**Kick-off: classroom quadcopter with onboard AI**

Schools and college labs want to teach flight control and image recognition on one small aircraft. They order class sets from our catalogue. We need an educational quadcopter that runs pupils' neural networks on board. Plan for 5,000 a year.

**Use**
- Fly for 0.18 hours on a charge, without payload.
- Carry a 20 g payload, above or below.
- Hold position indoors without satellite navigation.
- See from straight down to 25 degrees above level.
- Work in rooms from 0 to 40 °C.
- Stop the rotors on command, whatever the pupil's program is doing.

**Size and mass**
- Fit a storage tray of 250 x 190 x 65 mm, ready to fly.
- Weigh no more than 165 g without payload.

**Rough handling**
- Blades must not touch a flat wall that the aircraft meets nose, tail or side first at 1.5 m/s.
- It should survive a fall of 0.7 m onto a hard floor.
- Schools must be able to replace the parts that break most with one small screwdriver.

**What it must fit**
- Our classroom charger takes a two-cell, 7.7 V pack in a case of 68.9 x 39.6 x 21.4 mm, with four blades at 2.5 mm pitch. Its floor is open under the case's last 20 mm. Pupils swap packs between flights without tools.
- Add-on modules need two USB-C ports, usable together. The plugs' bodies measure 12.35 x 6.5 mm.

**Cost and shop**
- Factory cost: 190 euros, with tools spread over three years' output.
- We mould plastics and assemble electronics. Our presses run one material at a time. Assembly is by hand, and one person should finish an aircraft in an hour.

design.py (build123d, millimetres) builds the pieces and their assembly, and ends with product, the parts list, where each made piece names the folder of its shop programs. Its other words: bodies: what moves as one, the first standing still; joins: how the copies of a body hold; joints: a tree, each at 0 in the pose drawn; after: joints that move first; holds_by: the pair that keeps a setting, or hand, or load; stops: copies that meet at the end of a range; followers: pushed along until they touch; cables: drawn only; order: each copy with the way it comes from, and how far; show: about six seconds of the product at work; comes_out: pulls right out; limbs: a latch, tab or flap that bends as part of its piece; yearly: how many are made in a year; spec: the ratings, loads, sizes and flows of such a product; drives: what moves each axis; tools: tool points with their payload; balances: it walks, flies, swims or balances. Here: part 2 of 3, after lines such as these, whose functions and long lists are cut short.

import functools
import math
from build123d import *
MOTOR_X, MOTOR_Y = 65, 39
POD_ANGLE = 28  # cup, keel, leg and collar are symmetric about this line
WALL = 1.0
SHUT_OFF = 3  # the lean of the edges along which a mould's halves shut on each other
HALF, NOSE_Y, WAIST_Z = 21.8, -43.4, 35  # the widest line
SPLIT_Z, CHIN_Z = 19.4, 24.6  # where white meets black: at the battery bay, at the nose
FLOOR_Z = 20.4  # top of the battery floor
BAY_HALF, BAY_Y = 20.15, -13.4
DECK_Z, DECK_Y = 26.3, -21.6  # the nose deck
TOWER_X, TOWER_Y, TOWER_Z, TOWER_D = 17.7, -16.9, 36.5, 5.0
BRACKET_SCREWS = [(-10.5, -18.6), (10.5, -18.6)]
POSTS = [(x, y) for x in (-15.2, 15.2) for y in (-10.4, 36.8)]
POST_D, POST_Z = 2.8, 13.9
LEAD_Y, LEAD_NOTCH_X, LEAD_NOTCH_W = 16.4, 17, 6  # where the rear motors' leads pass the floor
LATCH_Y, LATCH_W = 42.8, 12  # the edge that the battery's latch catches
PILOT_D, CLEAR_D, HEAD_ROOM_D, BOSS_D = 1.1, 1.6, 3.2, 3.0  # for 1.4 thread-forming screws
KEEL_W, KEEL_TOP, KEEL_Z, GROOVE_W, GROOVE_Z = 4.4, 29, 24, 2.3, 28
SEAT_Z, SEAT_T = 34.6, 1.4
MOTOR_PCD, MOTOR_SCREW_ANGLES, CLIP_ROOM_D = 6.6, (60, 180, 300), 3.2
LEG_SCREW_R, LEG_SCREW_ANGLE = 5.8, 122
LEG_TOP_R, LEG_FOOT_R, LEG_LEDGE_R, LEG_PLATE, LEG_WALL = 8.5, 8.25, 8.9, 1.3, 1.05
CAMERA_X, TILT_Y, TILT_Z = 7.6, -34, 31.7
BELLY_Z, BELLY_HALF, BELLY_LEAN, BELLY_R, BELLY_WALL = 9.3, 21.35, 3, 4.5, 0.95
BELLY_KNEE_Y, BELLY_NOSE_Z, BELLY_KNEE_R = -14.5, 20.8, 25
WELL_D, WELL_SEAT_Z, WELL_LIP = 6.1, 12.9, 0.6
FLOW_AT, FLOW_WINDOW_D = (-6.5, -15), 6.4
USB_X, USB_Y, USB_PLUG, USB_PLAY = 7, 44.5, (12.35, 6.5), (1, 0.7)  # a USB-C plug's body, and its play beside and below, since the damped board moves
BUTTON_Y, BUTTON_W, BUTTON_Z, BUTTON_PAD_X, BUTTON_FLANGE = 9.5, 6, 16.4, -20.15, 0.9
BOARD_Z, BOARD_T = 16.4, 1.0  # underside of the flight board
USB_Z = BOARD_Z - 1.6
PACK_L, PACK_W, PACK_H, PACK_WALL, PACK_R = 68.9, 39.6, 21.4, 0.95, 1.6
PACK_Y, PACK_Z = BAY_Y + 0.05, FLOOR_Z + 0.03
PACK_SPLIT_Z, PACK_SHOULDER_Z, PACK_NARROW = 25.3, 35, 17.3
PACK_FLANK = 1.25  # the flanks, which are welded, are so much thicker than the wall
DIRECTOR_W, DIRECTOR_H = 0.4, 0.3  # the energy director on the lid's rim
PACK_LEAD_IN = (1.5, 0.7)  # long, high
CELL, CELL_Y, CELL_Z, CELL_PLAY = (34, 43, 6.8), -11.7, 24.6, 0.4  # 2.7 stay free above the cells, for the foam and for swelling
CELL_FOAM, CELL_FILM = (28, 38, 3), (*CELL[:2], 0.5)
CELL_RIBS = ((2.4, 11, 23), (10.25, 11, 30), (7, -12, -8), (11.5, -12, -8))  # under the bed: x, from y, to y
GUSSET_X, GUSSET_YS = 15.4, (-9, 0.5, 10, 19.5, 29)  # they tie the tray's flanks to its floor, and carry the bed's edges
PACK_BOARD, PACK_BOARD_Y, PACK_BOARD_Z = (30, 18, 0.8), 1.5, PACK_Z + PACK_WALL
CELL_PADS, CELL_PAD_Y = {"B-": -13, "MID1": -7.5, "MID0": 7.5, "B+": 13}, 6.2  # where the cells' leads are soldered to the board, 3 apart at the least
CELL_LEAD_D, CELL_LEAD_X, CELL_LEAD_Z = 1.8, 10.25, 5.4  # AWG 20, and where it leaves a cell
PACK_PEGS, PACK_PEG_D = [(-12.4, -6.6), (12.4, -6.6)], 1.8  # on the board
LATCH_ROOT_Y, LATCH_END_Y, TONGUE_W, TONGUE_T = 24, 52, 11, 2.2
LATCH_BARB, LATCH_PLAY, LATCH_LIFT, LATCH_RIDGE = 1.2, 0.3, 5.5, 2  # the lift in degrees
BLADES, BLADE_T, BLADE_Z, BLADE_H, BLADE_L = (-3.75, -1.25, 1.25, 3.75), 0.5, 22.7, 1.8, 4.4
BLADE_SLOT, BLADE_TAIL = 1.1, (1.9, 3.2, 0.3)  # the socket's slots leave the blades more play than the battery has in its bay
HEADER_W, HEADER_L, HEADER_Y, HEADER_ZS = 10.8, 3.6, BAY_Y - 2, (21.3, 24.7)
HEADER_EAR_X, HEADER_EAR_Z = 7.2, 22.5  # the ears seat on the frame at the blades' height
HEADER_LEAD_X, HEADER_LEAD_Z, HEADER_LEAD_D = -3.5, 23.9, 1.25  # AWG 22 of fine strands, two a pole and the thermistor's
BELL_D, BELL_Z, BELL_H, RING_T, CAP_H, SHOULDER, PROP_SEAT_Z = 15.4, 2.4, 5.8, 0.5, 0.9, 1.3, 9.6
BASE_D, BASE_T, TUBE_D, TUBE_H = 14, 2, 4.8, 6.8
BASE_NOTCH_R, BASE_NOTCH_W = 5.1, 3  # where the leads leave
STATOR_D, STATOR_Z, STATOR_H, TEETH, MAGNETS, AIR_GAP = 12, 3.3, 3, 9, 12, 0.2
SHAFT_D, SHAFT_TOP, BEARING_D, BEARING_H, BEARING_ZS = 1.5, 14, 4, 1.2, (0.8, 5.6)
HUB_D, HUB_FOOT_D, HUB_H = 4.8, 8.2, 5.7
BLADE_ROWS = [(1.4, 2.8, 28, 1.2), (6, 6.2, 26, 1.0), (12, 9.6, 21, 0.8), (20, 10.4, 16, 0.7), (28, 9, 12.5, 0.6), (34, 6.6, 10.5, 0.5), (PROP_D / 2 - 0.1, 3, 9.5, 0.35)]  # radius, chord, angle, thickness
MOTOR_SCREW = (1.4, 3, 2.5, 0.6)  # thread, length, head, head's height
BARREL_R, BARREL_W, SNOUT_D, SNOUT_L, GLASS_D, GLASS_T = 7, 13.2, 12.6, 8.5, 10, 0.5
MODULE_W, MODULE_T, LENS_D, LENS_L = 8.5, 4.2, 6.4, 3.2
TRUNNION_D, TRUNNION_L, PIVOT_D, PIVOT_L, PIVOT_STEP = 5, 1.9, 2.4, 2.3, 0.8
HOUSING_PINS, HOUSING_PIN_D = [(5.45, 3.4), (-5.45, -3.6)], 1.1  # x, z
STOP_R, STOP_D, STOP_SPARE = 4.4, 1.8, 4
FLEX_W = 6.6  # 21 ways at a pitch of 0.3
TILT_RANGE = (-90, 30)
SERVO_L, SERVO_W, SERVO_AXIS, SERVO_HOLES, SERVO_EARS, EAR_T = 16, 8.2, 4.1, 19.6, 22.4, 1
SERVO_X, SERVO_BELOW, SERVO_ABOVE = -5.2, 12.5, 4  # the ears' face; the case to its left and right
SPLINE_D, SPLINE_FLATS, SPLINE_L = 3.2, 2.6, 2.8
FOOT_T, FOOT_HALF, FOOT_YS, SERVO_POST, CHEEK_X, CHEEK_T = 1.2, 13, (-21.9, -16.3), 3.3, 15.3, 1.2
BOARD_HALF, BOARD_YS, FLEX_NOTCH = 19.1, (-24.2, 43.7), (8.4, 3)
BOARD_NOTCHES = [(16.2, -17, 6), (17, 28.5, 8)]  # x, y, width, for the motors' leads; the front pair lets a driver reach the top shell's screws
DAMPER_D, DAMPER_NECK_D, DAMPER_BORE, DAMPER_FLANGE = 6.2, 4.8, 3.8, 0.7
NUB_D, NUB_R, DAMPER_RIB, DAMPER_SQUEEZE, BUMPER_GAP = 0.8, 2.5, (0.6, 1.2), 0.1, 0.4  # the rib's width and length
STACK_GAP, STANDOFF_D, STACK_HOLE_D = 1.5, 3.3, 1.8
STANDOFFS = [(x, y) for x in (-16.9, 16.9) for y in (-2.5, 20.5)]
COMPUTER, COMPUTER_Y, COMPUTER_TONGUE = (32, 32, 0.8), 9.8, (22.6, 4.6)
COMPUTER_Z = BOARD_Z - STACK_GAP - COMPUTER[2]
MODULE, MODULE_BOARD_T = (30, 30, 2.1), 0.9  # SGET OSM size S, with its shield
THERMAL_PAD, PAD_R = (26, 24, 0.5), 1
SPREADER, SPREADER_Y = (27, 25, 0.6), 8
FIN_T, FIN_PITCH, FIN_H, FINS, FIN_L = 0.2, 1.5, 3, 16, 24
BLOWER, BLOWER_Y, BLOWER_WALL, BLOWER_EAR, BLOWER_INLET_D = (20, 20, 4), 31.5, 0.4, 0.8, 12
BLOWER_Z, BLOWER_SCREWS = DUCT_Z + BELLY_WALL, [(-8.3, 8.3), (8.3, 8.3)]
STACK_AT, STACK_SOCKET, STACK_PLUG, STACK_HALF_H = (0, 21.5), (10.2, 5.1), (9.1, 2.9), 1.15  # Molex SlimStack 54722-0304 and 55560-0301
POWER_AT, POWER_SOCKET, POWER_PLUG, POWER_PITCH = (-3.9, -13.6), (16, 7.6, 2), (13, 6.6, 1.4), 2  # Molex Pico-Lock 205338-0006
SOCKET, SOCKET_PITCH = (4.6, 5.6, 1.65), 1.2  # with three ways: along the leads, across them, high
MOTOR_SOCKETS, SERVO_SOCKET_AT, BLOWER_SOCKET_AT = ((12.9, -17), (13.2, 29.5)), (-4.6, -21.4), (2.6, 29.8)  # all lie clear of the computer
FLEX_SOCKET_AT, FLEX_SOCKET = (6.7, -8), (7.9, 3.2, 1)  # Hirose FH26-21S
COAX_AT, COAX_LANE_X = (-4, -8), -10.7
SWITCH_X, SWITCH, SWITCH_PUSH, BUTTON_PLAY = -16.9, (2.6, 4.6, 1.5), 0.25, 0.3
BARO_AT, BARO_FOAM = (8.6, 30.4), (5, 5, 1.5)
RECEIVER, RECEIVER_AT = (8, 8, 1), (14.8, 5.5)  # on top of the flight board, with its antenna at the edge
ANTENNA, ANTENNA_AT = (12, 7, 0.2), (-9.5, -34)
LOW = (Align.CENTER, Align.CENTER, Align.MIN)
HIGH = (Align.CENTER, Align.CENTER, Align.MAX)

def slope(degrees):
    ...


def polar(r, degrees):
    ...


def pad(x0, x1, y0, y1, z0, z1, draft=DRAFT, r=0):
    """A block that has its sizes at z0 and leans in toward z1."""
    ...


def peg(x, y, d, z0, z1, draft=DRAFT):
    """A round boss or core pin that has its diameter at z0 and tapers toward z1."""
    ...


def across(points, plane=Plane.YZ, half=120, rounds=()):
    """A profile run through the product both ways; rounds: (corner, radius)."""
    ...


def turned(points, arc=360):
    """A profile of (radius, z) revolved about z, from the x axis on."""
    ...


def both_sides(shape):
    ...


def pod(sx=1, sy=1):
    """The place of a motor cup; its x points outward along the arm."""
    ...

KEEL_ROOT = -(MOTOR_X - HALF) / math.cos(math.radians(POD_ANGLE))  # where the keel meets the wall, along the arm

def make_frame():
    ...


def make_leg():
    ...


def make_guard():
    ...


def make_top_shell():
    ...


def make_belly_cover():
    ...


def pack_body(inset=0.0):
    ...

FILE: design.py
def latch_slot():
    """The U that frees the latch tongue in the tray's floor; it runs out through the tail, so that a fingertip can follow the tongue."""
    z0, z1 = PACK_Z - 1, PACK_Z + TONGUE_T + 0.1
    return pad(-TONGUE_W / 2 - 1.1, TONGUE_W / 2 + 1.1, LATCH_ROOT_Y, PACK_Y + PACK_L + 1, z0, z1, 0) - pad(-TONGUE_W / 2, TONGUE_W / 2, LATCH_ROOT_Y - 1, LATCH_END_Y, z0, z1, 0)


def socket_notch():
    return pad(-HEADER_W / 2 - 0.15, HEADER_W / 2 + 0.15, PACK_Y - 1, PACK_Y + 2.5, PACK_BOARD_Z, PACK_SPLIT_Z + 2, -SHUT_OFF)


def make_battery_tray():
    floor, bed, (long, high) = PACK_Z + PACK_WALL, CELL_Z - CELL_FILM[2], PACK_LEAD_IN
    with BuildPart() as room:
        add(pack_body(PACK_WALL))
        fillet(room.edges().group_by(Axis.Z)[0], PACK_R - PACK_WALL)
    with BuildPart() as tray:
        add(pack_body())
        fillet(tray.edges().group_by(Axis.Z)[0], PACK_R)
        add(room.part, mode=Mode.SUBTRACT)
        split(bisect_by=Plane.XY.offset(PACK_SPLIT_Z), keep=Keep.BOTTOM)
        add(across([(PACK_Y - long, PACK_Z + 2 * high), (PACK_Y + 2 * long, PACK_Z - high), (PACK_Y - long, PACK_Z - high)]), mode=Mode.SUBTRACT)
        for x, y0, y1 in CELL_RIBS:
            add(both_sides(pad(x - 0.5, x + 0.5, y0, y1, floor, bed)))
        for y in GUSSET_YS:
            add(both_sides(pad(GUSSET_X, PACK_W / 2, y - 0.45, y + 0.45, floor - 0.1, bed) & pack_body(PACK_WALL / 2)))
        add([peg(x, PACK_BOARD_Y + y, PACK_PEG_D - 0.1, floor, bed, 1) for x, y in PACK_PEGS])
        # a tongue along each side locates the lid for welding
        rim = PACK_W / 2 - PACK_FLANK * PACK_WALL
        add(both_sides(across([(rim - 1.3, PACK_SPLIT_Z - 3), (rim - 1.25, PACK_SPLIT_Z + 1), (rim - 0.25, PACK_SPLIT_Z + 1), (rim - 0.05, PACK_SPLIT_Z), (rim + 0.2, PACK_SPLIT_Z), (rim - 1, PACK_SPLIT_Z - 3)], Plane.XZ, 24).translate((0, PACK_Y + PACK_L / 2, 0))))
        add(pad(-TONGUE_W / 2 - 0.5, TONGUE_W / 2 + 0.5, LATCH_ROOT_Y - 4, LATCH_END_Y + 0.5, floor, PACK_Z + TONGUE_T))
        add([latch_slot(), socket_notch()], mode=Mode.SUBTRACT)
        catch = LATCH_Y - LATCH_PLAY
        add(across([(catch - 3.8, PACK_Z), (catch - 0.6, PACK_Z - LATCH_BARB), (catch, PACK_Z - LATCH_BARB), (catch, PACK_Z)], half=TONGUE_W / 2 - 0.3))
        add(across([(LATCH_END_Y - 2.6, PACK_Z), (LATCH_END_Y - 2, PACK_Z - LATCH_RIDGE), (LATCH_END_Y - 0.4, PACK_Z - LATCH_RIDGE), (LATCH_END_Y, PACK_Z)], half=TONGUE_W / 2 - 0.3, rounds=[(1, 0.5), (2, 0.5)]))  # finger ridge
    return tray.part


def energy_director():
    """A ridge along the middle of the lid's rim, as moulded; the ultrasonic weld melts it down until the two rims meet."""
    with BuildPart() as director:
        middle = section(pack_body(PACK_WALL / 2), Plane.XY.offset(PACK_SPLIT_Z), mode=Mode.PRIVATE).face().outer_wire()
        with BuildSketch(Plane(middle @ 0, x_dir=(middle % 0).cross(Vector(0, 0, 1)), z_dir=middle % 0)):
            Polygon((-DIRECTOR_W / 2, 0), (DIRECTOR_W / 2, 0), (0, DIRECTOR_H), align=None)
        sweep(path=middle)
        add(socket_notch(), mode=Mode.SUBTRACT)
    return director.part


def make_battery_lid():
    top = PACK_Z + PACK_H
    with BuildPart() as ribs:
        for y in (CELL_Y + 7, CELL_Y + CELL[1] - 7):
            add(both_sides(pad(CELL[0] / 2 + CELL_PLAY - 0.1, PACK_W / 2, y - 0.8, y + 0.8, top, PACK_SPLIT_Z + 1.5, 0.5)))
        add(both_sides(pad(14.4, 16, CELL_Y + CELL[1] + CELL_PLAY - 0.1, CELL_Y + CELL[1] + 3.5, top, PACK_SPLIT_Z + 1.5, 0.5)))
        add(pad(-0.8, 0.8, LATCH_END_Y - 3, PACK_Y + PACK_L, top, PACK_SPLIT_Z, 0.5))  # it stops the latch before a thumb overstrains it
        add(pack_body(PACK_WALL / 2), mode=Mode.INTERSECT)
    with BuildPart() as room:
        add(pack_body(PACK_WALL))
        fillet(room.edges().group_by(Axis.Z)[-1], PACK_R - PACK_WALL)
    with BuildPart() as lid:
        add(pack_body())
        fillet(lid.edges().group_by(Axis.Z)[-1], PACK_R)
        add(room.part, mode=Mode.SUBTRACT)
        split(bisect_by=Plane.XY.offset(PACK_SPLIT_Z), keep=Keep.TOP)
        add([ribs.part, energy_director()])
    return lid.part


def make_slab(size, r):
    """A flat piece with round corners, standing on z = 0."""
    with BuildPart() as slab:
        with BuildSketch():
            RectangleRounded(size[0], size[1], r)
        extrude(amount=size[2])
    return slab.part


def make_cell():
    with BuildPart() as cell:
        Box(*CELL, align=LOW)
        fillet(cell.edges().filter_by(Axis.Y), 1.2)
    return cell.part


def make_cell_foam():
    return make_slab(CELL_FOAM, PAD_R)


def make_cell_film():
    """The cells' flat bed, over the tray's ribs, the socket, the board and the leads."""
    return make_slab(CELL_FILM, PAD_R)


def make_battery_board():
    with BuildPart() as board:
        add(make_slab(PACK_BOARD, 1))
        with Locations(*PACK_PEGS):
            Cylinder(PACK_PEG_D / 2, 4, mode=Mode.SUBTRACT)
    return board.part


def make_battery_socket():
    """Four-way blade socket of 2.5 pitch; its mouth lies at y = 0, and its tails on the board behind it."""
    z, long = BLADE_Z - PACK_BOARD_Z, BLADE_L + 1.2
    with BuildPart() as socket:
        Box(HEADER_W, long, 2 * z - 0.05, align=(Align.CENTER, Align.MIN, Align.MIN))
        with BuildSketch(Plane.XY.offset(z - BLADE_H / 2 - 0.2)):
            with Locations(*[(x, 0) for x in BLADES]):
                Rectangle(BLADE_SLOT, 2 * BLADE_L)
                Rectangle(1.4, 1.4, rotation=45)
            with Locations(*[(x + side * (BLADE_T / 2 + 0.68), BLADE_L / 2) for x in BLADES for side in (1, -1)]):
                Circle(0.7, mode=Mode.SUBTRACT)
        extrude(amount=BLADE_H + 0.4, mode=Mode.SUBTRACT)
        with Locations(*[(x, long, PACK_BOARD[2]) for x in BLADES]):
            Box(*BLADE_TAIL, align=(Align.CENTER, Align.MIN, Align.MIN))
    return socket.part


def make_battery_header():
    """Four-way blade header for a panel; its ears' face lies at z = 0."""
    low, high = [z - HEADER_EAR_Z for z in HEADER_ZS]
    with BuildPart() as header:
        with BuildSketch():
            SlotCenterToCenter(2 * HEADER_EAR_X, HEADER_L)
            with GridLocations(2 * HEADER_EAR_X, 1, 2, 1):
                Circle(CLEAR_D / 2, mode=Mode.SUBTRACT)
        extrude(amount=low)
        Box(HEADER_W, HEADER_L, high, align=LOW)
        with Locations(*[(x, HEADER_L / 2, BLADE_Z - HEADER_EAR_Z) for x in BLADES]):
            Box(BLADE_T, BLADE_L, BLADE_H, align=(Align.CENTER, Align.MIN, Align.CENTER))
        chamfer(header.edges().group_by(Axis.Y)[-1].filter_by(Axis.X), 0.4)
    return header.part


def make_power_socket():
    """Its mouth faces -y; a groove at one side keys the plug."""
    with BuildPart() as socket:
        Box(*POWER_SOCKET, align=LOW)
        add(make_power_plug(-0.03), mode=Mode.SUBTRACT)
    return socket.part


def make_power_plug(play=0.0):
    wide, long, high = POWER_PLUG
    with BuildPart() as plug:
        with Locations((0, -POWER_SOCKET[1] / 2 - 1.8, POWER_SOCKET[2] / 2)):
            Box(wide + play, long, high + play, align=(Align.CENTER, Align.MIN, Align.CENTER))
            Box(wide / 2 + 0.6, long, high / 2, align=(Align.MIN, Align.MIN, Align.CENTER))
    return plug.part


# ================================================================ motor and propeller, from the seat up
def make_motor_base():
    with BuildPart() as base:
        with BuildSketch():
            Circle(BASE_D / 2)
            with PolarLocations(BASE_D / 2, 3):
                Circle(3, mode=Mode.SUBTRACT)
            with Locations((-BASE_NOTCH_R, 0)):
                Rectangle(3, BASE_NOTCH_W, align=(Align.MAX, Align.CENTER), mode=Mode.SUBTRACT)
            with Locations(*[polar(MOTOR_PCD / 2, a) for a in MOTOR_SCREW_ANGLES]):
                Circle(MOTOR_SCREW[0] / 2, mode=Mode.SUBTRACT)
        extrude(amount=BASE_T)
        Cylinder(TUBE_D / 2, TUBE_H, align=LOW)
        low, high = BEARING_ZS[0] + BEARING_H, BEARING_ZS[1]
        add(turned([(0, 0), (BEARING_D / 2, 0), (BEARING_D / 2, low), (BEARING_D / 2 - 0.4, low), (BEARING_D / 2 - 0.4, high), (BEARING_D / 2, high), (BEARING_D / 2, TUBE_H), (0, TUBE_H)]), mode=Mode.SUBTRACT)
    return base.part


def make_motor_stator():
    with BuildPart() as stator:
        with BuildSketch(Plane.XY.offset(STATOR_Z)):
            Circle(STATOR_D / 2)
            Circle(STATOR_D / 2 - 0.5, mode=Mode.SUBTRACT)
            with PolarLocations(STATOR_D / 2, TEETH, 180 / TEETH):
                Rectangle(2, 1, mode=Mode.SUBTRACT)
            with PolarLocations(STATOR_D / 4 + 1, TEETH):
                Rectangle(STATOR_D / 2 - 2.6, 0.9)
            Circle(TUBE_D / 2 + 0.6)
            Circle(TUBE_D / 2, mode=Mode.SUBTRACT)
        extrude(amount=STATOR_H)
    return stator.part


def make_motor_winding():
    """Nine coils, joined at the star point under the stator."""
    inner, outer, z = TUBE_D / 2 + 0.7, STATOR_D / 2 - 0.7, STATOR_Z + STATOR_H / 2
    with BuildPart() as coil:
        with BuildSketch(Plane.YZ.offset(inner)):
            with Locations((0, z)):
                RectangleRounded(2.1, STATOR_H + 1.6, 0.9)
                Rectangle(0.9, STATOR_H, mode=Mode.SUBTRACT)
        extrude(amount=outer - inner)
    with BuildPart() as winding:
        with PolarLocations(0, TEETH):
            add(coil.part)
        add(turned([(outer - 0.8, STATOR_Z - 1.1), (outer - 0.1, STATOR_Z - 1.1), (outer - 0.1, STATOR_Z - 0.5), (outer - 0.8, STATOR_Z - 0.5)]))
    return winding.part


def make_motor_bearing():
    """681X, 1.5 x 4 x 1.2."""
    bore, rim = SHAFT_D / 2 + 0.01, BEARING_D / 2
    return turned([(bore, 0), (rim, 0), (rim, BEARING_H), (rim - 0.35, BEARING_H), (rim - 0.35, BEARING_H - 0.1), (bore + 0.35, BEARING_H - 0.1), (bore + 0.35, BEARING_H), (bore, BEARING_H)])


def make_motor_bell():
    """The steel ring with its twelve magnets, rolled over the cap's rim."""
    rim, top = BELL_D / 2, BELL_Z + BELL_H + CAP_H
    with BuildPart() as bell:
        add(turned([(rim - RING_T, BELL_Z), (rim, BELL_Z), (rim, top - CAP_H - 0.2), (rim - SHOULDER + 0.2, top), (rim - SHOULDER, top), (rim - SHOULDER, top - 0.5), (rim - RING_T, top - CAP_H - 0.4)]))
        with BuildSketch(Plane.XY.offset(STATOR_Z - 0.3)):
            Circle(BELL_D / 2 - RING_T / 2)
            Circle(STATOR_D / 2 + AIR_GAP, mode=Mode.SUBTRACT)
            with PolarLocations(STATOR_D / 2 + AIR_GAP, MAGNETS):
                Rectangle(3, 0.8, mode=Mode.SUBTRACT)
        extrude(amount=STATOR_H + 0.6)
    return bell.part


def make_motor_cap():
    z, rim, bore = BELL_Z + BELL_H, BELL_D / 2, SHAFT_D / 2
    with BuildPart() as cap:
        add(turned([(bore, TUBE_H + 0.05), (bore + 0.35, TUBE_H + 0.05), (bore + 1, z), (rim - RING_T - 0.6, z), (rim - RING_T - 0.6, z - 0.9), (rim - RING_T, z - 0.9), (rim - RING_T, z - 0.4),
                    (rim - SHOULDER, z + CAP_H - 0.5), (rim - SHOULDER, z + CAP_H), (HUB_FOOT_D / 2, z + CAP_H), (HUB_FOOT_D / 2 - 0.2, PROP_SEAT_Z), (bore, PROP_SEAT_Z)]))
        with BuildSketch(Plane.XY.offset(z)):
            with PolarLocations(HUB_FOOT_D / 2 + 0.9, 5):
                SlotOverall(3.8, 1.5, rotation=90)
        extrude(amount=CAP_H + 0.2, mode=Mode.SUBTRACT)
    return cap.part


def make_motor_shaft():
    r, z = SHAFT_D / 2, BEARING_ZS[0] - 0.05
    return turned([(0, 0), (r, 0), (r, z - 0.3), (r - 0.2, z - 0.3), (r - 0.2, z), (r, z), (r, SHAFT_TOP - 0.2), (r - 0.2, SHAFT_TOP), (0, SHAFT_TOP)])


def make_motor_clip():
    with BuildPart() as clip:
        with BuildSketch(Plane.XY.offset(BEARING_ZS[0] - 0.35)):
            Circle(SHAFT_D / 2 + 0.45)
            Circle(SHAFT_D / 2 - 0.2, mode=Mode.SUBTRACT)
            Rectangle(2, 0.8, align=(Align.MIN, Align.CENTER), mode=Mode.SUBTRACT)
        extrude(amount=0.3)
    return clip.part


def make_propeller(hand):
    """hand 1 turns anticlockwise seen from above, -1 clockwise."""
    with BuildPart() as blade:
        for r, chord, angle, thick in BLADE_ROWS:
            with BuildSketch(Plane.YZ.offset(r)):
                with BuildLine(Location((0, 2.6 + r / 50), hand * angle)):
                    nose, tail = (hand * chord / 2, 0), (-hand * chord / 2, 0)
                    Spline(nose, (hand * chord * 0.3, thick * 0.9), (0, thick * 1.05), (-hand * chord * 0.3, thick * 0.6), tail)
                    Spline(tail, (0, thick * 0.15), nose)
                make_face()
        loft()
    with BuildPart() as propeller:
        add(turned([(0, 0), (HUB_FOOT_D / 2, 0), (HUB_FOOT_D / 2, 0.7), (HUB_D / 2 + 0.2, 1.6), (HUB_D / 2, HUB_H), (0, HUB_H)]))
        fillet(propeller.edges().group_by(Axis.Z)[-1], 1.1)
        with PolarLocations(0, 2):
            add(blade.part)
        Cylinder((SHAFT_D - 0.01) / 2, SHAFT_TOP - PROP_SEAT_Z + 0.4, align=LOW, mode=Mode.SUBTRACT)
    return propeller.part


def make_screw(d, length, head, high, point=0.2):
    """A pan-head screw with a cross recess; the shank points down from z = 0."""
    with BuildPart() as screw:
        add(turned([(0, -length), (d / 2 - point, -length), (d / 2, -length + (point if point < 0.3 else 0.8 * d)), (d / 2, 0), (head / 2, 0), (head / 2, 0.58 * high), (0.35 * head, high), (0, high)]))
        with Locations((0, 0, high)):
            Box(0.55 * head, 0.12 * head, 1.3 * high, mode=Mode.SUBTRACT)
            Box(0.12 * head, 0.55 * head, 1.3 * high, mode=Mode.SUBTRACT)
    return screw.part


# ================================================================ camera, about the tilt axis (x); it looks along -y
def along_y(way):
    """Stands what is drawn along z on the housing's joint face, toward the front (-1) or the back (1)."""
    return Rot(-90 * way, 0, 0)


def along_x(x, d, length):
    return Solid.make_cylinder(d / 2, abs(length), Plane((x, 0, 0), z_dir=(math.copysign(1, length), 0, 0)))


def make_spline(x, length, play=0.0):
    with BuildPart() as spline:
        with BuildSketch(Plane.YZ.offset(x)):
            Circle((SPLINE_D + play) / 2)
            Rectangle(SPLINE_FLATS + play, 2 * SPLINE_D, mode=Mode.INTERSECT)
        extrude(amount=length)
    return spline.part


def half_barrel(way):
    side = BARREL_W / 2
    with BuildPart() as half:
        add(along_x(-side, 2 * BARREL_R, BARREL_W))
        add(along_y(way) * pad(-side, side, -10, 10, 0, BARREL_R + 1, 1), mode=Mode.INTERSECT)
    return half.part


def spline_socket(reach=0.0):
    return make_spline(-BARREL_W / 2 - TRUNNION_L - reach, SPLINE_L - 0.1 + reach, -0.04)


def lens_room():
    return [along_y(-1) * peg(0, 0, MODULE_W - 0.1, MODULE_T, SNOUT_L - GLASS_T - 1.1), along_y(-1) * peg(0, 0, LENS_D + 0.25, MODULE_T, SNOUT_L - GLASS_T)]


def pin_holes():
    return [along_y(-1) * peg(x, z, HOUSING_PIN_D + 0.06, 0, 1.6) for x, z in HOUSING_PINS]


def module_pocket(way, deep):
    half = MODULE_W / 2 + 0.12
    return along_y(way) * pad(-half, half, -half, half, 0, deep)


def make_camera_front():
    """It carries both journals, so that they lie in line."""
    side = BARREL_W / 2
    with BuildPart() as snout:
        add(along_y(-1) * peg(0, 0, SNOUT_D + 0.2, 0.5, SNOUT_L, 1))
        fillet(snout.edges().sort_by(Axis.Y)[0], 0.5)
    with BuildPart() as journals:
        add([along_x(-side + 0.5, TRUNNION_D, -TRUNNION_L - 0.5), along_x(side - 0.5, PIVOT_D + 1.4, PIVOT_STEP + 0.5), along_x(side, PIVOT_D, PIVOT_L)])
        chamfer(journals.faces().sort_by(Axis.X)[-1].edges(), 0.3)
        add(Pos(0, 0, -STOP_R) * along_x(side - 0.5, STOP_D, PIVOT_L + 0.2))  # stop lug
        Box(BARREL_W + 0.1, BARREL_R, 2 * BARREL_R, align=(Align.CENTER, Align.MIN, Align.CENTER), mode=Mode.SUBTRACT)
    with BuildPart() as front:
        add([half_barrel(-1), snout.part, journals.part])
        add([module_pocket(-1, MODULE_T), *lens_room(), *pin_holes(), spline_socket()], mode=Mode.SUBTRACT)
        add(along_y(-1) * peg(0, 0, GLASS_D + 0.12, SNOUT_L, SNOUT_L - GLASS_T), mode=Mode.SUBTRACT)
    return front.part


def flex_slot():
    return along_y(1) * pad(-FLEX_W / 2 - 0.4, FLEX_W / 2 + 0.4, -0.65, 0.65, MODULE_T, BARREL_R + 1)


def make_camera_back():
    with BuildPart() as back:
        add(half_barrel(1))
        add([module_pocket(1, MODULE_T), flex_slot(), spline_socket()], mode=Mode.SUBTRACT)
        for z in (-2.4, 2.4):  # ribs that hold the module forward
            add(along_y(1) * pad(-MODULE_W / 2 + 1.2, MODULE_W / 2 - 1.2, z - 0.6, z + 0.6, MODULE_T, 0))
        add([along_y(-1) * peg(x, z, HOUSING_PIN_D, 0, 1.2, 3) for x, z in HOUSING_PINS])
    return back.part


def make_camera_module():
    with BuildPart() as module:
        Box(MODULE_W, MODULE_T, MODULE_W, align=(Align.CENTER, Align.MAX, Align.CENTER))
        add(along_y(-1) * peg(0, 0, LENS_D, MODULE_T, MODULE_T + LENS_L, 0))
        add(along_y(-1) * peg(0, 0, LENS_D / 2, MODULE_T + LENS_L, MODULE_T + LENS_L - 0.4, 50), mode=Mode.SUBTRACT)
    return module.part


def make_cover_glass():
    with BuildPart() as glass:
        with BuildSketch(Plane.XZ.offset(SNOUT_L - GLASS_T)):
            Circle(GLASS_D / 2)
        extrude(amount=GLASS_T)
    return glass.part


SERVO_MID = SERVO_L / 2 - SERVO_AXIS
EAR_YS = (SERVO_MID - SERVO_HOLES / 2, SERVO_MID + SERVO_HOLES / 2)


def make_servo_case():
    """The ears' face lies at x = 0, the output on the x axis."""
    with BuildPart() as case:
        with BuildSketch(Plane.YZ.offset(-SERVO_BELOW)):
            with Locations((SERVO_MID, 0)):
                RectangleRounded(SERVO_L, SERVO_W, 0.6)
        extrude(amount=SERVO_BELOW + SERVO_ABOVE - 2)
        with BuildSketch(Plane.YZ.offset(SERVO_ABOVE - 2)):
            Circle(SERVO_W / 2 - 0.1)
            with Locations((4.4, 0)):
                Circle(2.3)
        extrude(amount=2)
        with BuildSketch(Plane.YZ):
            with Locations((SERVO_MID, 0)):
                RectangleRounded(SERVO_EARS, SERVO_W - 3, 1)
            with Locations(*[(y, 0) for y in EAR_YS]):
                Circle(CLEAR_D / 2, mode=Mode.SUBTRACT)
        extrude(amount=-EAR_T)
        add(along_x(SERVO_ABOVE, SPLINE_D + 0.06, -3), mode=Mode.SUBTRACT)
    return case.part


def make_servo_output():
    with BuildPart() as output:
        add(along_x(SERVO_ABOVE + 0.2, SPLINE_D, -3.15))
        add(make_spline(SERVO_ABOVE + 0.2, SPLINE_L))
        chamfer(output.faces().sort_by(Axis.X)[-1].edges(), 0.25)
    return output.part


def bracket_pilots(reach=0.0):
    return [Pos(SERVO_X - reach, TILT_Y + y, TILT_Z) * along_x(0, PILOT_D, reach + SERVO_POST) for y in EAR_YS]


def bracket_bearing(reach=0.0):
    """The pivot's hole, and the arc slot whose ends stop the camera."""
    first, last = -90 - TILT_RANGE[1] - STOP_SPARE, -90 - TILT_RANGE[0] + STOP_SPARE
    with BuildPart() as holes:
        with BuildSketch(Plane.YZ.offset(CHEEK_X)):
            with Locations((TILT_Y, TILT_Z)):
                Circle(PIVOT_D / 2 + 0.1)
                SlotArc(Edge.make_circle(STOP_R, start_angle=first, end_angle=last), STOP_D + 0.4)
        extrude(amount=CHEEK_T + reach)
    return holes.part


def make_camera_bracket():
    top, low, post_x = DECK_Z + FOOT_T, DECK_Z - 1.4, SERVO_X + SERVO_POST
    front, cheek_front = TILT_Y + EAR_YS[0] - 1.5, TILT_Y - 4.7
    with BuildPart() as bracket:
        with BuildSketch(Plane.XY.offset(DECK_Z)):
            right = CHEEK_X + CHEEK_T
            Polygon((-FOOT_HALF, FOOT_YS[1]), (-FOOT_HALF, FOOT_YS[0]), (SERVO_X, FOOT_YS[0]), (SERVO_X, front), (post_x, front), (post_x, FOOT_YS[0]), (CHEEK_X - 2, FOOT_YS[0]), (CHEEK_X, FOOT_YS[0] - 2.5),
                    (right, FOOT_YS[0] - 2.5), (right, -20), (14.6, -20), (14.6, FOOT_YS[1]), align=None)
            with Locations(*BRACKET_SCREWS):
                Circle(CLEAR_D / 2, mode=Mode.SUBTRACT)
        extrude(amount=FOOT_T, dir=(0, 0, 1))
        for y in EAR_YS:
            add(pad(SERVO_X, post_x, TILT_Y + y - 1.5, TILT_Y + y + 1.5, DECK_Z, TILT_Z + 2.2, 0.5))
        add(pad(SERVO_X + 1.1, post_x - 1.1, front, DECK_Y - 0.15, DECK_Z, low))  # rib under the servo; it locates on the deck's edge
        add(pad(CHEEK_X, right, cheek_front, DECK_Y - 0.15, DECK_Z, low))
        add(pad(CHEEK_X, right, cheek_front, -20, DECK_Z, TILT_Z + 4, 0.5) & across([(cheek_front - 1, DECK_Z), (cheek_front - 1, TILT_Z + 3), (TILT_Y + 6, TILT_Z + 3), (-20, top + 1), (-20, DECK_Z)]))
        add([*bracket_pilots(), bracket_bearing()], mode=Mode.SUBTRACT)
    return bracket.part


# ================================================================ boards and their fittings
def make_flight_board():
    with BuildPart() as board:
        with BuildSketch() as sketch:
            with Locations((0, sum(BOARD_YS) / 2)):
                RectangleRounded(2 * BOARD_HALF, BOARD_YS[1] - BOARD_YS[0], 3)
            for x, y, wide in BOARD_NOTCHES:
                with Locations((x + 3, y), (-x - 3, y)):
                    RectangleRounded(6, wide, 1, mode=Mode.SUBTRACT)
            with Locations((SWITCH_X - SWITCH[0] / 2 - 2, BUTTON_Y)):  # room for the button's flange
                RectangleRounded(4, BUTTON_W + 3.6, 1, mode=Mode.SUBTRACT)
            with Locations((CAMERA_X, BOARD_YS[0])):
                RectangleRounded(FLEX_NOTCH[0], 2 * FLEX_NOTCH[1], 1, mode=Mode.SUBTRACT)
            with Locations(*POSTS):
                Circle(DAMPER_NECK_D / 2, mode=Mode.SUBTRACT)
            with Locations(*STANDOFFS):  # room for the screws' tips
                Circle(STACK_HOLE_D / 2, mode=Mode.SUBTRACT)
        extrude(amount=BOARD_T)
    return board.part


def make_computer_board():
    """The module's carrier, with four ears and a tongue for the camera's and the antenna's sockets."""
    with BuildPart() as board:
        with BuildSketch() as sketch:
            Rectangle(*COMPUTER[:2])
            with Locations((0, -COMPUTER[1] / 2)):
                Rectangle(*COMPUTER_TONGUE, align=(Align.CENTER, Align.MAX))
            for x, y in STANDOFFS[2:]:
                with Locations((0, y - COMPUTER_Y)):
                    SlotCenterToCenter(2 * x, 2 * (BOARD_HALF - x))
            fillet([v for v in sketch.vertices() if abs(v.X) < COMPUTER[0] / 2 + 0.1], 0.6)
            with Locations(*[(x, y - COMPUTER_Y) for x, y in STANDOFFS]):
                Circle(STACK_HOLE_D / 2, mode=Mode.SUBTRACT)
        extrude(amount=COMPUTER[2])
    return board.part


def make_damper():
    """A grommet of 30 Shore A that holds the flight board in its groove. Three ribs bear on the post and three nubs on each side; bumpers between them take a crash."""
    low, high = POST_Z + WELL_LIP - BOARD_Z, SPLIT_Z - BOARD_Z
    bore, neck, rim, under, over = DAMPER_BORE / 2, DAMPER_NECK_D / 2, DAMPER_D / 2, -DAMPER_FLANGE, BOARD_T + DAMPER_FLANGE
    with BuildPart() as damper:
        add(turned([(bore, under), (rim, under), (rim, 0), (neck, 0), (neck, BOARD_T), (rim, BOARD_T), (rim, over), (bore, over)]))
        with BuildSketch(Plane.XY.offset(BOARD_T / 2)):
            with PolarLocations(bore, 3):
                SlotOverall(DAMPER_BORE - POST_D + DAMPER_SQUEEZE, DAMPER_RIB[0])
            Circle(bore + 0.1, mode=Mode.INTERSECT)
        extrude(amount=DAMPER_RIB[1] / 2, both=True)
        for face, seat, way in ((under, low, -1), (over, high, 1)):
            add([peg(*polar(NUB_R, angle), NUB_D, face, seat + way * DAMPER_SQUEEZE, 3) for angle in (0, 120, 240)])
            with BuildSketch(Plane.XY.offset(face)):
                with PolarLocations(NUB_R - 0.05, 3, 60):
                    SlotOverall(2, NUB_D, rotation=90)
            extrude(amount=seat - way * BUMPER_GAP - face)
    return damper.part


def make_standoff():
    with BuildPart() as standoff:
        Cylinder(STANDOFF_D / 2, STACK_GAP, align=HIGH)
        Cylinder(0.8, STACK_GAP, align=HIGH, mode=Mode.SUBTRACT)
    return standoff.part


def make_heat_spreader():
    return make_slab(SPREADER, PAD_R)

def make_cooling_fins():
    """A folded strip; the first wall stands at x = 0."""
    wave = [(k * FIN_PITCH, z) for k in range(FINS) for z in (FIN_T / 2, FIN_H - FIN_T / 2)[::1 - 2 * (k % 2)]]
    with BuildPart() as fins:
        with BuildSketch(Plane.XZ):
            with GridLocations(FIN_PITCH, 1, FINS, 1, align=Align.MIN):
                Rectangle(FIN_T, FIN_H, align=(Align.CENTER, Align.MIN))
            with Locations(*wave[1:-1:2]):
                Rectangle(FIN_PITCH, FIN_T, align=(Align.MIN, Align.CENTER))
        extrude(amount=-FIN_L)
    return fins.part


def make_blower():
    """It draws from below and blows toward -y."""
    wide, _, high = BLOWER
    with BuildPart() as blower:
        for inset, mode in ((0, Mode.ADD), (BLOWER_WALL, Mode.SUBTRACT)):
            with BuildSketch(Plane.XY.offset(inset)):
                Circle(wide / 2 - inset)
                Rectangle(wide - 2 * inset, wide / 2, align=(Align.CENTER, Align.MAX))
            extrude(amount=high - 2 * inset, mode=mode)
        with BuildSketch(Plane.XY.offset(high)):
            RectangleRounded(wide, wide, wide / 2 - BLOWER_SCREWS[1][0])
            Circle(wide / 2 - BLOWER_WALL, mode=Mode.SUBTRACT)
            Rectangle(wide, wide / 2, align=(Align.CENTER, Align.MAX), mode=Mode.SUBTRACT)
            with Locations(*BLOWER_SCREWS):
                Circle(CLEAR_D / 2, mode=Mode.SUBTRACT)
        extrude(amount=-BLOWER_EAR)
        Cylinder(BLOWER_INLET_D / 2, BLOWER_WALL, align=LOW, mode=Mode.SUBTRACT)
        with BuildSketch(Plane.XY.offset(high - BLOWER_WALL)):
            Circle(3.5)
            with PolarLocations(6, 11):
                Rectangle(4.4, 0.3, rotation=20)
        extrude(amount=2 * BLOWER_WALL + 0.3 - high)
    return blower.part


def make_thermal_pad():
    return make_slab(THERMAL_PAD, PAD_R)


def make_barometer_foam():
    return make_slab(BARO_FOAM, PAD_R)


def make_processor():
    """A solder-down module: processor, memory, storage, converters and radio under one shield."""
    with BuildPart() as module:
        Box(*MODULE[:2], MODULE_BOARD_T, align=HIGH)
        with BuildSketch():
            RectangleRounded(MODULE[0] - 1, MODULE[1] - 1, 0.6)
        extrude(amount=-MODULE[2])
    return module.part


def make_stack_plug():
    with BuildPart() as plug:
        Box(*STACK_PLUG, STACK_HALF_H, align=LOW)
    return plug.part


def make_stack_socket():
    with BuildPart() as socket:
        Box(*STACK_SOCKET, STACK_HALF_H, align=HIGH)
        with Locations((0, 0, STACK_HALF_H - STACK_GAP)):
            Box(STACK_PLUG[0] - 0.02, STACK_PLUG[1] - 0.02, STACK_GAP, align=HIGH, mode=Mode.SUBTRACT)
    return socket.part


def socket_width(ways):
    return SOCKET[1] + (ways - 3) * SOCKET_PITCH


def plug_outline(ways, play=0.0):
    """A plug, keyed by the ears at its nose; the leads leave along +x."""
    with BuildSketch(Plane.XY.offset(-0.35)) as sketch:
        with Locations((0.4, 0)):
            Rectangle(SOCKET[0] - 0.8, socket_width(ways) - 1.8 + play)
        with Locations((-0.9, 0)):
            Rectangle(1.2, socket_width(ways) - 1 + play)
    return sketch.sketch


def make_lead_socket(ways):
    with BuildPart() as socket:
        Box(SOCKET[0], socket_width(ways), SOCKET[2], align=HIGH)
        extrude(plug_outline(ways, -0.03), amount=SOCKET[2], dir=(0, 0, -1), mode=Mode.SUBTRACT)
    return socket.part


def make_lead_plug(ways):
    with BuildPart() as plug:
        extrude(plug_outline(ways), amount=SOCKET[2] - 0.35, dir=(0, 0, -1))
    return plug.part


def make_usb_socket():
    """USB Type-C receptacle, mouth 8.34 x 2.56 at y = 0; it hangs under the board."""
    with BuildPart() as socket:
        with BuildSketch(Plane.XZ):
            with Locations((0, USB_Z - BOARD_Z)):
                RectangleRounded(8.94, 2 * (BOARD_Z - USB_Z), 1.4)
        extrude(amount=7.3)
        with BuildSketch(Plane.XZ):
            with Locations((0, USB_Z - BOARD_Z)):
                RectangleRounded(8.34, 2.56, 1.15)
        extrude(amount=6.2, mode=Mode.SUBTRACT)
        with Locations((0, -1.6, USB_Z - BOARD_Z)):
            Box(6.69, 4.8, 0.7, align=(Align.CENTER, Align.MAX, Align.CENTER))
    return socket.part


def make_flex_socket():
    with BuildPart() as socket:
        Box(*FLEX_SOCKET, align=HIGH)
        with Locations((0, -FLEX_SOCKET[1] / 2, -FLEX_SOCKET[2] / 2)):
            Box(FLEX_W + 0.1, 4, 0.3, mode=Mode.SUBTRACT)
    return socket.part


def make_coax_socket():
    """U.FL socket with the lead's plug on it."""
    with BuildPart() as socket:
        Box(2.6, 2.6, 0.4, align=HIGH)
        Cylinder(1.1, 1.9, align=HIGH)
        with Locations((0, -1.3, -1.4)):
            Box(1.2, 2.6, 1)
    return socket.part


def make_flow_camera():
    with BuildPart() as camera:
        Box(6, 6, 3.2, align=HIGH)
        Cylinder(2.3, 4.8, align=HIGH)
        add(peg(0, 0, 3, -4.8, -4.3, 50), mode=Mode.SUBTRACT)
    return camera.part


def make_antenna():
    return make_slab(ANTENNA, 0.5)


def make_stop_receiver():
    return make_slab(RECEIVER, 0.3)


PLUNGER_OUT = SWITCH_X - SWITCH[0] / 2 - BUTTON_PAD_X - BUTTON_FLANGE - BUTTON_PLAY
BUTTON_PUSH = BUTTON_PLAY + SWITCH_PUSH


def make_switch_body():
    with BuildPart() as body:
        Box(*SWITCH, align=LOW)
        with Locations((-SWITCH[0] / 2, 0, SWITCH[2] / 2)):
            Box(2 * (1 + SWITCH_PUSH), 1.86, 0.86, mode=Mode.SUBTRACT)
    return body.part


def make_switch_plunger():
    with BuildPart() as plunger:
        with Locations((1 - SWITCH[0] / 2, 0, SWITCH[2] / 2)):
            Box(1 + PLUNGER_OUT, 1.8, 0.8, align=(Align.MAX, Align.CENTER, Align.CENTER))
    return plunger.part


def make_power_button():
    """Its flange's outer face lies at x = 0."""
    high = SPLIT_Z - 0.15 - BUTTON_Z
    with BuildPart() as button:
        with BuildSketch(Plane.YZ):
            with Locations((0, SPLIT_Z - 0.15)):
                RectangleRounded(BUTTON_W + 2, high + 1, 0.5, align=(Align.CENTER, Align.MAX))
        extrude(amount=BUTTON_FLANGE)
        with BuildSketch(Plane.YZ):
            with Locations((0, BUTTON_Z + high / 2)):
                RectangleRounded(BUTTON_W, high - 0.04, 0.6)
        extrude(amount=-2, taper=1)
        fillet(button.faces().sort_by(Axis.X)[0].edges(), 0.3)
    return button.part


# ================================================================ places
PODS = [(-1, -1), (1, -1), (1, 1), (-1, 1)]  # front left, front right, rear right, rear left
ROTORS = ["front left rotor", "front right rotor", "rear right rotor", "rear left rotor"]
PROP_ANGLES = (150, 150, 160, 120)
seats = [pod(*corner) * Pos(0, 0, SEAT_Z) for corner in PODS]
hubs = [Pos(sx * MOTOR_X, sy * MOTOR_Y, SEAT_Z + PROP_SEAT_Z) * Rot(0, 0, angle) for (sx, sy), angle in zip(PODS, PROP_ANGLES)]
camera = Pos(CAMERA_X, TILT_Y, TILT_Z)
servo = Pos(SERVO_X, TILT_Y, TILT_Z)
from_below = Rot(180, 0, 0)
lead_sockets = [Pos(sx * x, y, BOARD_Z) * Rot(0, 0, 90 - 90 * sx) for sx, sy in PODS for x, y in [MOTOR_SOCKETS[sy > 0]]]
four_way_sockets = [Pos(*SERVO_SOCKET_AT, BOARD_Z) * Rot(0, 0, -90), Pos(*BLOWER_SOCKET_AT, BOARD_Z)]
power = Pos(*POWER_AT, BOARD_Z + BOARD_T)
coax = Pos(*COAX_AT, COMPUTER_Z) * Rot(0, 0, -90)
blower = Pos(0, BLOWER_Y, BLOWER_Z)
CHIN_SLOPE = math.degrees(math.atan2(BELLY_NOSE_Z - BELLY_Z, BELLY_KNEE_Y - NOSE_Y))
antenna = Pos(*ANTENNA_AT, BELLY_Z + (BELLY_KNEE_Y - ANTENNA_AT[1]) * slope(CHIN_SLOPE) + BELLY_WALL / math.cos(math.radians(CHIN_SLOPE))) * Rot(-CHIN_SLOPE, 0, 0)
SPREADER_Z = COMPUTER_Z - MODULE[2] - THERMAL_PAD[2] - SPREADER[2]
CELL_MID = CELL_Y + CELL[1] / 2
PLUNGER_Z = BOARD_Z + BOARD_T + SWITCH[2] / 2

if __name__ == "__main__":
    leg, guard, damper, cell, standoff, usb_socket = make_leg(), make_guard(), make_damper(), make_cell(), make_standoff(), make_usb_socket()
    base, stator, winding, bearing = make_motor_base(), make_motor_stator(), make_motor_winding(), make_motor_bearing()
    bell, cap, shaft, clip = make_motor_bell(), make_motor_cap(), make_motor_shaft(), make_motor_clip()
    clockwise, anticlockwise, lead_socket, lead_plug = make_propeller(-1), make_propeller(1), make_lead_socket(3), make_lead_plug(3)
    four_way_socket, four_way_plug = make_lead_socket(4), make_lead_plug(4)
    motor_screw, stack_screw = make_screw(*MOTOR_SCREW), make_screw(1.6, 3, 3, 1)
    long_screw, short_screw = make_screw(1.4, 5, 2.7, 1.16, 0.55), make_screw(1.4, 4, 2.7, 1.16, 0.55)
    assembly = Compound(children=[
        Pos(0, 0, 0) * make_frame(),  # Frame-1
        Pos(0, 0, 0) * make_top_shell(),  # Top shell-1
        Pos(0, 0, 0) * make_belly_cover(),  # Belly cover-1
        *[pod(*corner) * leg for corner in PODS],  # Leg
        *[Rot(0, 0, angle) * guard for angle in (180, 0)],  # Guard
        *[seat * base for seat in seats],  # Motor base
        *[seat * stator for seat in seats],  # Motor stator
        *[seat * winding for seat in seats],  # Motor winding
        *[seat * Pos(0, 0, z) * bearing for seat in seats for z in BEARING_ZS],  # Motor bearing
        *[seat * bell for seat in seats],  # Motor bell
        *[seat * cap for seat in seats],  # Motor cap
        *[seat * shaft for seat in seats],  # Motor shaft
        *[seat * clip for seat in seats],  # Motor clip
        *[hub * anticlockwise for hub in hubs[0::2]],  # Anticlockwise propeller
        *[hub * clockwise for hub in hubs[1::2]],  # Clockwise propeller
        *[seat * Pos(*polar(MOTOR_PCD / 2, a), -SEAT_T) * from_below * motor_screw for seat in seats for a in MOTOR_SCREW_ANGLES],  # Motor screw
        *[pod(*corner) * Pos(*polar(LEG_SCREW_R, side * LEG_SCREW_ANGLE), KEEL_Z - LEG_PLATE) * from_below * long_screw for corner in PODS for side in (1, -1)],  # Body screw
        *[Pos(side * TOWER_X, TOWER_Y, TOWER_Z - WALL) * from_below * long_screw for side in (1, -1)],  # Body screw
        *[Pos(x, y, WELL_SEAT_Z) * from_below * long_screw for x, y in POSTS],  # Body screw
        camera * make_camera_front(),  # Camera front-1
        camera * make_camera_back(),  # Camera back-1
        camera * make_camera_module(),  # Camera module-1
        camera * make_cover_glass(),  # Cover glass-1
        Pos(0, 0, 0) * make_camera_bracket(),  # Camera bracket-1
        servo * make_servo_case(),  # Servo case-1
        servo * make_servo_output(),  # Servo output-1
        *[servo * Pos(-EAR_T, y, 0) * Rot(0, -90, 0) * short_screw for y in EAR_YS],  # Bracket screw
        *[Pos(x, y, DECK_Z + FOOT_T) * short_screw for x, y in BRACKET_SCREWS],  # Bracket screw
        *[Pos(x, HEADER_Y, HEADER_ZS[0]) * from_below * short_screw for x in (-HEADER_EAR_X, HEADER_EAR_X)],  # Bracket screw
        *[blower * Pos(x, y, BLOWER[2]) * short_screw for x, y in BLOWER_SCREWS],  # Bracket screw
        Pos(0, 0, BOARD_Z) * make_flight_board(),  # Flight board-1
        *[Pos(x, y, BOARD_Z) * Rot(0, 0, 180 * (x < 0)) * damper for x, y in POSTS],  # Damper
        Pos(0, HEADER_Y, HEADER_EAR_Z) * make_battery_header(),  # Battery header-1
        power * make_power_socket(),  # Power socket-1
        power * make_power_plug(),  # Power plug-1
        *[place * lead_socket for place in lead_sockets],  # Lead socket
        *[place * lead_plug for place in lead_sockets],  # Lead plug
        *[place * four_way_socket for place in four_way_sockets],  # Four-way socket
        *[place * four_way_plug for place in four_way_sockets],  # Four-way plug
        *[Pos(side * USB_X, USB_Y, BOARD_Z) * usb_socket for side in (-1, 1)],  # USB socket
        Pos(*FLOW_AT, BOARD_Z) * make_flow_camera(),  # Flow camera-1
        Pos(SWITCH_X, BUTTON_Y, BOARD_Z + BOARD_T) * make_switch_body(),  # Power switch-1
        Pos(SWITCH_X, BUTTON_Y, BOARD_Z + BOARD_T) * make_switch_plunger(),  # Switch plunger-1
        Pos(BUTTON_PAD_X, BUTTON_Y, 0) * make_power_button(),  # Power button-1
        Pos(*RECEIVER_AT, BOARD_Z + BOARD_T) * make_stop_receiver(),  # Stop receiver-1
        Pos(*BARO_AT, SPLIT_Z - BARO_FOAM[2]) * make_barometer_foam(),  # Barometer foam-1
        *[Pos(x, y, BOARD_Z) * standoff for x, y in STANDOFFS],  # Standoff
        Pos(*STACK_AT, BOARD_Z) * make_stack_socket(),  # Stack socket-1
        Pos(*STACK_AT, BOARD_Z - STACK_GAP) * make_stack_plug(),  # Stack plug-1
        Pos(0, COMPUTER_Y, COMPUTER_Z) * make_computer_board(),  # Computer board-1
        Pos(0, COMPUTER_Y, COMPUTER_Z) * make_processor(),  # Processor-1
        Pos(*FLEX_SOCKET_AT, COMPUTER_Z) * make_flex_socket(),  # Flex socket-1
        coax * make_coax_socket(),  # Coax socket-1
        Pos(0, SPREADER_Y, SPREADER_Z + SPREADER[2]) * make_thermal_pad(),  # Thermal pad-1
        Pos(0, SPREADER_Y, SPREADER_Z) * make_heat_spreader(),  # Heat spreader-1
        Pos(-(FINS - 1) * FIN_PITCH / 2, SPREADER_Y - FIN_L / 2, SPREADER_Z - FIN_H) * make_cooling_fins(),  # Cooling fins-1
        blower * make_blower(),  # Blower-1
        *[Pos(x, y, COMPUTER_Z) * from_below * stack_screw for x, y in STANDOFFS],  # Stack screw
        antenna * make_antenna(),  # Antenna-1
        Pos(0, 0, 0) * make_battery_tray(),  # Battery tray-1
        Pos(0, 0, 0) * make_battery_lid(),  # Battery lid-1
        Pos(0, PACK_BOARD_Y, PACK_BOARD_Z) * make_battery_board(),  # Battery board-1
        Pos(0, PACK_Y + 0.2, PACK_BOARD_Z) * make_battery_socket(),  # Battery socket-1
        *[Pos(0, CELL_MID, CELL_Z + k * CELL[2]) * cell for k in (0, 1)],  # Cell
        Pos(0, CELL_MID, PACK_Z + PACK_H - PACK_WALL - CELL_FOAM[2]) * make_cell_foam(),  # Cell foam-1
        Pos(0, CELL_MID, CELL_Z - CELL_FILM[2]) * make_cell_film(),  # Cell film-1
    ])


def copies(name, *numbers):
    return [f"{name}-{n}" for n in numbers]


def point(place, *at):
    return [round(v, 2) for v in (place * Pos(*at)).position]


def made(folder, material, finish, **more):
    return {"folder": folder, "material": material, "finish": finish, **more}


def bought(name, material, finish, grams, **more):
    return {"bought": name, "material": material, "finish": finish, "grams": grams, **more}


def male(d, pitch, length):
    return [{"male": True, "d": d, "pitch": pitch, "from": [0, 0, 0], "to": [0, 0, -length]}]


WHITE, BLACK = "#eef0f0 plastic", "black plastic"
MOTOR = "brushless outrunner motor 1203, 8000 KV, 8.7 V 3 A, shaft 1.5"
SERVO = "hobby servo sub-micro 2 g, plastic gears, 5 V 0.25 A, 0.02 N m"
SWITCH_UNIT = "tactile switch 4.6 x 2.6, side push, surface mount, 3.5 N"
STACK_UNIT = "board-to-board connector 2 x 15, pitch 0.5, 1.5 high, 0.5 A a contact"
PROPELLERS = ["Anticlockwise propeller-1", "Clockwise propeller-1", "Anticlockwise propeller-2", "Clockwise propeller-2"]
PACK = ["Battery tray-1", "Battery lid-1", "Battery board-1", "Battery socket-1", "Cell-1", "Cell-2", "Cell foam-1", "Cell film-1"]
HOUSING = ["Camera front-1", "Camera back-1", "Camera module-1", "Cover glass-1"]
LEAD_SOCKETS, LEAD_PLUGS = [copies(f"Lead {half}", 1, 2, 3, 4) + copies(f"Four-way {half}", 1, 2) for half in ("socket", "plug")]
UP, DOWN = [0, 0, 1], [0, 0, -1]
PHASE_D, LEAD_BEND_R = 0.7, 2.6


def stator_parts(n):
    return [f"Motor {part}-{n}" for part in ("base", "stator", "winding")] + copies("Motor bearing", 2 * n - 1, 2 * n)


def rotor_parts(n):
    return [f"Motor {part}-{n}" for part in ("bell", "cap", "shaft", "clip")]


def motor_lead(k, lane):
    """One phase: down through the cup, along the keel, through the wall and round the board's edge to its plug."""
    (sx, sy), cup, plug = PODS[k], pod(*PODS[k]), lead_sockets[k]
    inward = [round(-sx * polar(1, POD_ANGLE)[0], 3), round(-sy * polar(1, POD_ANGLE)[1], 3), 0]
    v, slot, z = lane * (PHASE_D + 0.05), -BASE_NOTCH_R - 0.75, GROOVE_Z - 1.2
    x, y = MOTOR_SOCKETS[sy > 0]
    side, over = BAY_HALF - 1.6 + sx * v, BOARD_Z + BOARD_T + 1
    # A front lead drops straight through the board's notch; a rear one first runs aft over the board, past the computer.
    drop = [["airframe", [sx * (BAY_HALF - 1), y + sx * v, BOARD_Z + 2], DOWN]] if sy < 0 else [
        ["airframe", [sx * side, LEAD_Y + 2.4, over], [0, 1, 0]], ["airframe", [sx * side, y - 5.2, over], [0, 1, 0]], ["airframe", [sx * side, y - 2.4, BOARD_Z + 0.6], [0, 0.7, -0.7]]]
    return {"d": PHASE_D, "finish": "black rubber", "through": [
        ["airframe", point(cup, slot + 0.4, v, SEAT_Z + STATOR_Z - 1.1), DOWN],
        ["airframe", point(cup, slot, v, SEAT_Z - SEAT_T), DOWN],
        ["airframe", point(cup, slot, v, z + LEAD_BEND_R), DOWN],
        ["airframe", point(cup, slot - LEAD_BEND_R, v, z), inward],
        ["airframe", point(cup, KEEL_ROOT + 6, v, z), inward],
        ["airframe", point(cup, KEEL_ROOT - 1, v, FLOOR_Z + 4.2), [0.5 * inward[0], 0.5 * inward[1], -0.8]],
        *drop,
        ["airframe", [sx * (x + SOCKET[0] / 2), y + sx * v, BOARD_Z - 1], [-sx, 0, 0]]]}


def half_turn(start, end, way):
    """A half circle that bulges toward the tail (1) or the nose (-1), as places and directions."""
    return [(start, (0, way, 0)), ((start + end) / 2 + Vector(0, way * (end - start).length / 2, 0), (end - start).normalized()), (end, (0, -way, 0))]


def lead_through(body, d, finish, places):
    return {"d": d, "finish": finish, "through": [[body, point(Pos(), *at), point(Pos(), *way)] for at, way in places]}


def cell_lead(pad_name, k, finish):
    """Out of the cell's tail, round a loop, and forward under the bed to its pad."""
    joint = Vector(CELL_PADS[pad_name], PACK_BOARD_Y + CELL_PAD_Y, PACK_BOARD_Z + PACK_BOARD[2] + CELL_LEAD_D / 2)
    start = Vector(math.copysign(CELL_LEAD_X, joint.X), CELL_Y + CELL[1], CELL_Z + k * CELL[2] + CELL_LEAD_Z)
    top = start + Vector(0, 5, 0) if k else Vector(joint.X, start.Y + 9, joint.Z + 6 * CELL_LEAD_D)  # the lower cell's lead rises first, for its loop
    chord, aft = (top - start).normalized(), Vector(0, 1, 0)
    places = [(start, aft), ((start + top) / 2, chord * 2 * chord.Y - aft), *half_turn(top, Vector(joint.X, top.Y, joint.Z), 1), (joint, (0, -1, 0))]
    return lead_through("battery", CELL_LEAD_D, finish, places)


def header_lead(k, finish):
    """A slanted half turn from the header on the frame to the plug on the damped board."""
    start = Vector(HEADER_LEAD_X + k * POWER_PITCH, HEADER_Y - HEADER_L / 2, HEADER_LEAD_Z)
    end = Vector(*point(power, (k - 2.5) * POWER_PITCH, -POWER_SOCKET[1] / 2 - 1.8, POWER_SOCKET[2] / 2))
    return lead_through("airframe", HEADER_LEAD_D, finish, [(start, (0, -1, 0)), *half_turn(Vector(start.X, end.Y, start.Z), end, -1)])


product = {
    "name": "Educational quadcopter with onboard AI",
    "yearly": 5000,
    "pieces": {
        "Frame": made("frame", "PC-ABS", WHITE),
        "Top shell": made("top_shell", "PC-ABS", WHITE),
        "Belly cover": made("belly_cover", "PC-ABS", BLACK),
        "Leg": made("leg", "PC", WHITE),
        "Guard": made("guard", "PA6", WHITE),
        "Camera front": made("camera_front", "ABS", WHITE),
        "Camera back": made("camera_back", "ABS", WHITE),
        "Camera bracket": made("camera_bracket", "PC-ABS", WHITE),
        "Power button": made("power_button", "ABS", BLACK),
        "Battery tray": made("battery_tray", "PC-ABS V0", BLACK),
        "Battery lid": made("battery_lid", "PC-ABS V0", BLACK),
        "Damper": made("damper", "silicone", "grey rubber"),
        "Heat spreader": made("heat_spreader", "aluminium 5052-H32", "black anodised"),
        "Cooling fins": made("cooling_fins", "aluminium 5052-H32", "aluminium"),
        "Thermal pad": made("thermal_pad", "silicone", "blue rubber"),
        "Barometer foam": made("barometer_foam", "foam", "black foam"),
        "Cell foam": made("cell_foam", "foam", "black foam"),
        "Cell film": made("cell_film", "PET", "yellow plastic"),
        "Flight board": made("flight_board", "FR4", "green plastic"),
        "Computer board": made("computer_board", "FR4", "green plastic"),
        "Battery board": made("battery_board", "FR4", "green plastic"),
        "Motor base": bought(MOTOR, "aluminium 7075", "grey anodised", 0.6, threads=[
            {"male": False, "d": MOTOR_SCREW[0], "pitch": 0.3, "from": [*polar(MOTOR_PCD / 2, a), 0], "to": [*polar(MOTOR_PCD / 2, a), BASE_T]} for a in MOTOR_SCREW_ANGLES]),
        "Motor stator": bought(MOTOR, "silicon steel", "steel", 0.9),
        "Motor winding": bought(MOTOR, "copper", "copper", 0.7),
        "Motor bearing": bought(MOTOR, "bearing steel", "steel", 0.07),
        "Motor bell": bought(MOTOR, "steel with neodymium magnets", "#5f676d paint", 1.6),
        "Motor cap": bought(MOTOR, "aluminium 7075", "black anodised", 0.45),
        "Motor shaft": bought(MOTOR, "stainless steel 420", "steel", 0.19),
        "Motor clip": bought(MOTOR, "spring steel", "blackened steel", 0.01),
        "Anticlockwise propeller": bought("propeller 75 mm, two blades, anticlockwise, for a 1.5 shaft", "PC", "#222226 plastic", 0.6),
        "Clockwise propeller": bought("propeller 75 mm, two blades, clockwise, for a 1.5 shaft", "PC", "#222226 plastic", 0.6),
        "Camera module": bought("camera module 13 MP, 8.5 x 8.5, with flex cable", "glass and plastic", BLACK, 0.7),
        "Cover glass": bought("cover glass 10 x 0.5, black mask", "glass", "#0c0c10 paint", 0.1),
        "Servo case": bought(SERVO, "PA6, glass-filled", BLACK, 2.0),
        "Servo output": bought(SERVO, "acetal (POM)", "white plastic", 0.1),
        "Cell": bought("lithium polymer pouch cell 683443, 3.85 V, 900 mAh, 20 C, AWG 20 leads", "lithium polymer", "aluminium", 16.5),
        "Battery socket": bought("battery blade socket, 4-way, pitch 2.5, 15 A a blade, sprung contacts", "PA6 and phosphor bronze", BLACK, 0.4),  # low in the pack, so it meets the blades one way up only
        "Battery header": bought("battery blade header for a panel, 4-way, pitch 2.5, 15 A a blade, with leads", "PA6 and brass", BLACK, 0.8),
        "Power socket": bought("wire-to-board socket, 6-way, pitch 2, keyed, 6.5 A a contact", "PA6 and brass", BLACK, 0.3),
        "Power plug": bought("wire-to-board plug, 6-way, pitch 2, keyed, 6.5 A a contact", "PA6 and brass", BLACK, 0.2),
        "Blower": bought("blower fan 20 x 20 x 4, 5 V 0.3 W, 15 l/min, with speed signal and lead", "PBT", BLACK, 1.8),
        "Lead socket": bought("wire-to-board socket, 3-way, pitch 1.2, 3 A", "PA6 and brass", "#e8dfc8 plastic", 0.05),
        "Lead plug": bought("wire-to-board plug, 3-way, pitch 1.2, 3 A", "PA6 and brass", BLACK, 0.04),
        "Four-way socket": bought("wire-to-board socket, 4-way, pitch 1.2, 3 A", "PA6 and brass", "#e8dfc8 plastic", 0.06),
        "Four-way plug": bought("wire-to-board plug, 4-way, pitch 1.2, 3 A", "PA6 and brass", BLACK, 0.05),
        "USB socket": bought("USB-C receptacle, 16 pins, 5 V 3 A", "stainless steel", "stainless steel", 0.6),
        "Flow camera": bought("optical flow camera module 6 x 6, 3.3 V", "glass and plastic", BLACK, 0.3),
        "Stop receiver": bought("radio module 2.4 GHz, 8 x 8 x 1, with controller and antenna, -90 dBm, 3.3 V", "FR4 and silicon", BLACK, 0.2),
        "Power switch": bought(SWITCH_UNIT, "PA6 and steel", "steel", 0.05),
        "Switch plunger": bought(SWITCH_UNIT, "PA6", BLACK, 0.01),
        "Stack socket": bought(STACK_UNIT, "PA6 and brass", BLACK, 0.08),
        "Stack plug": bought(STACK_UNIT, "PA6 and brass", BLACK, 0.06),
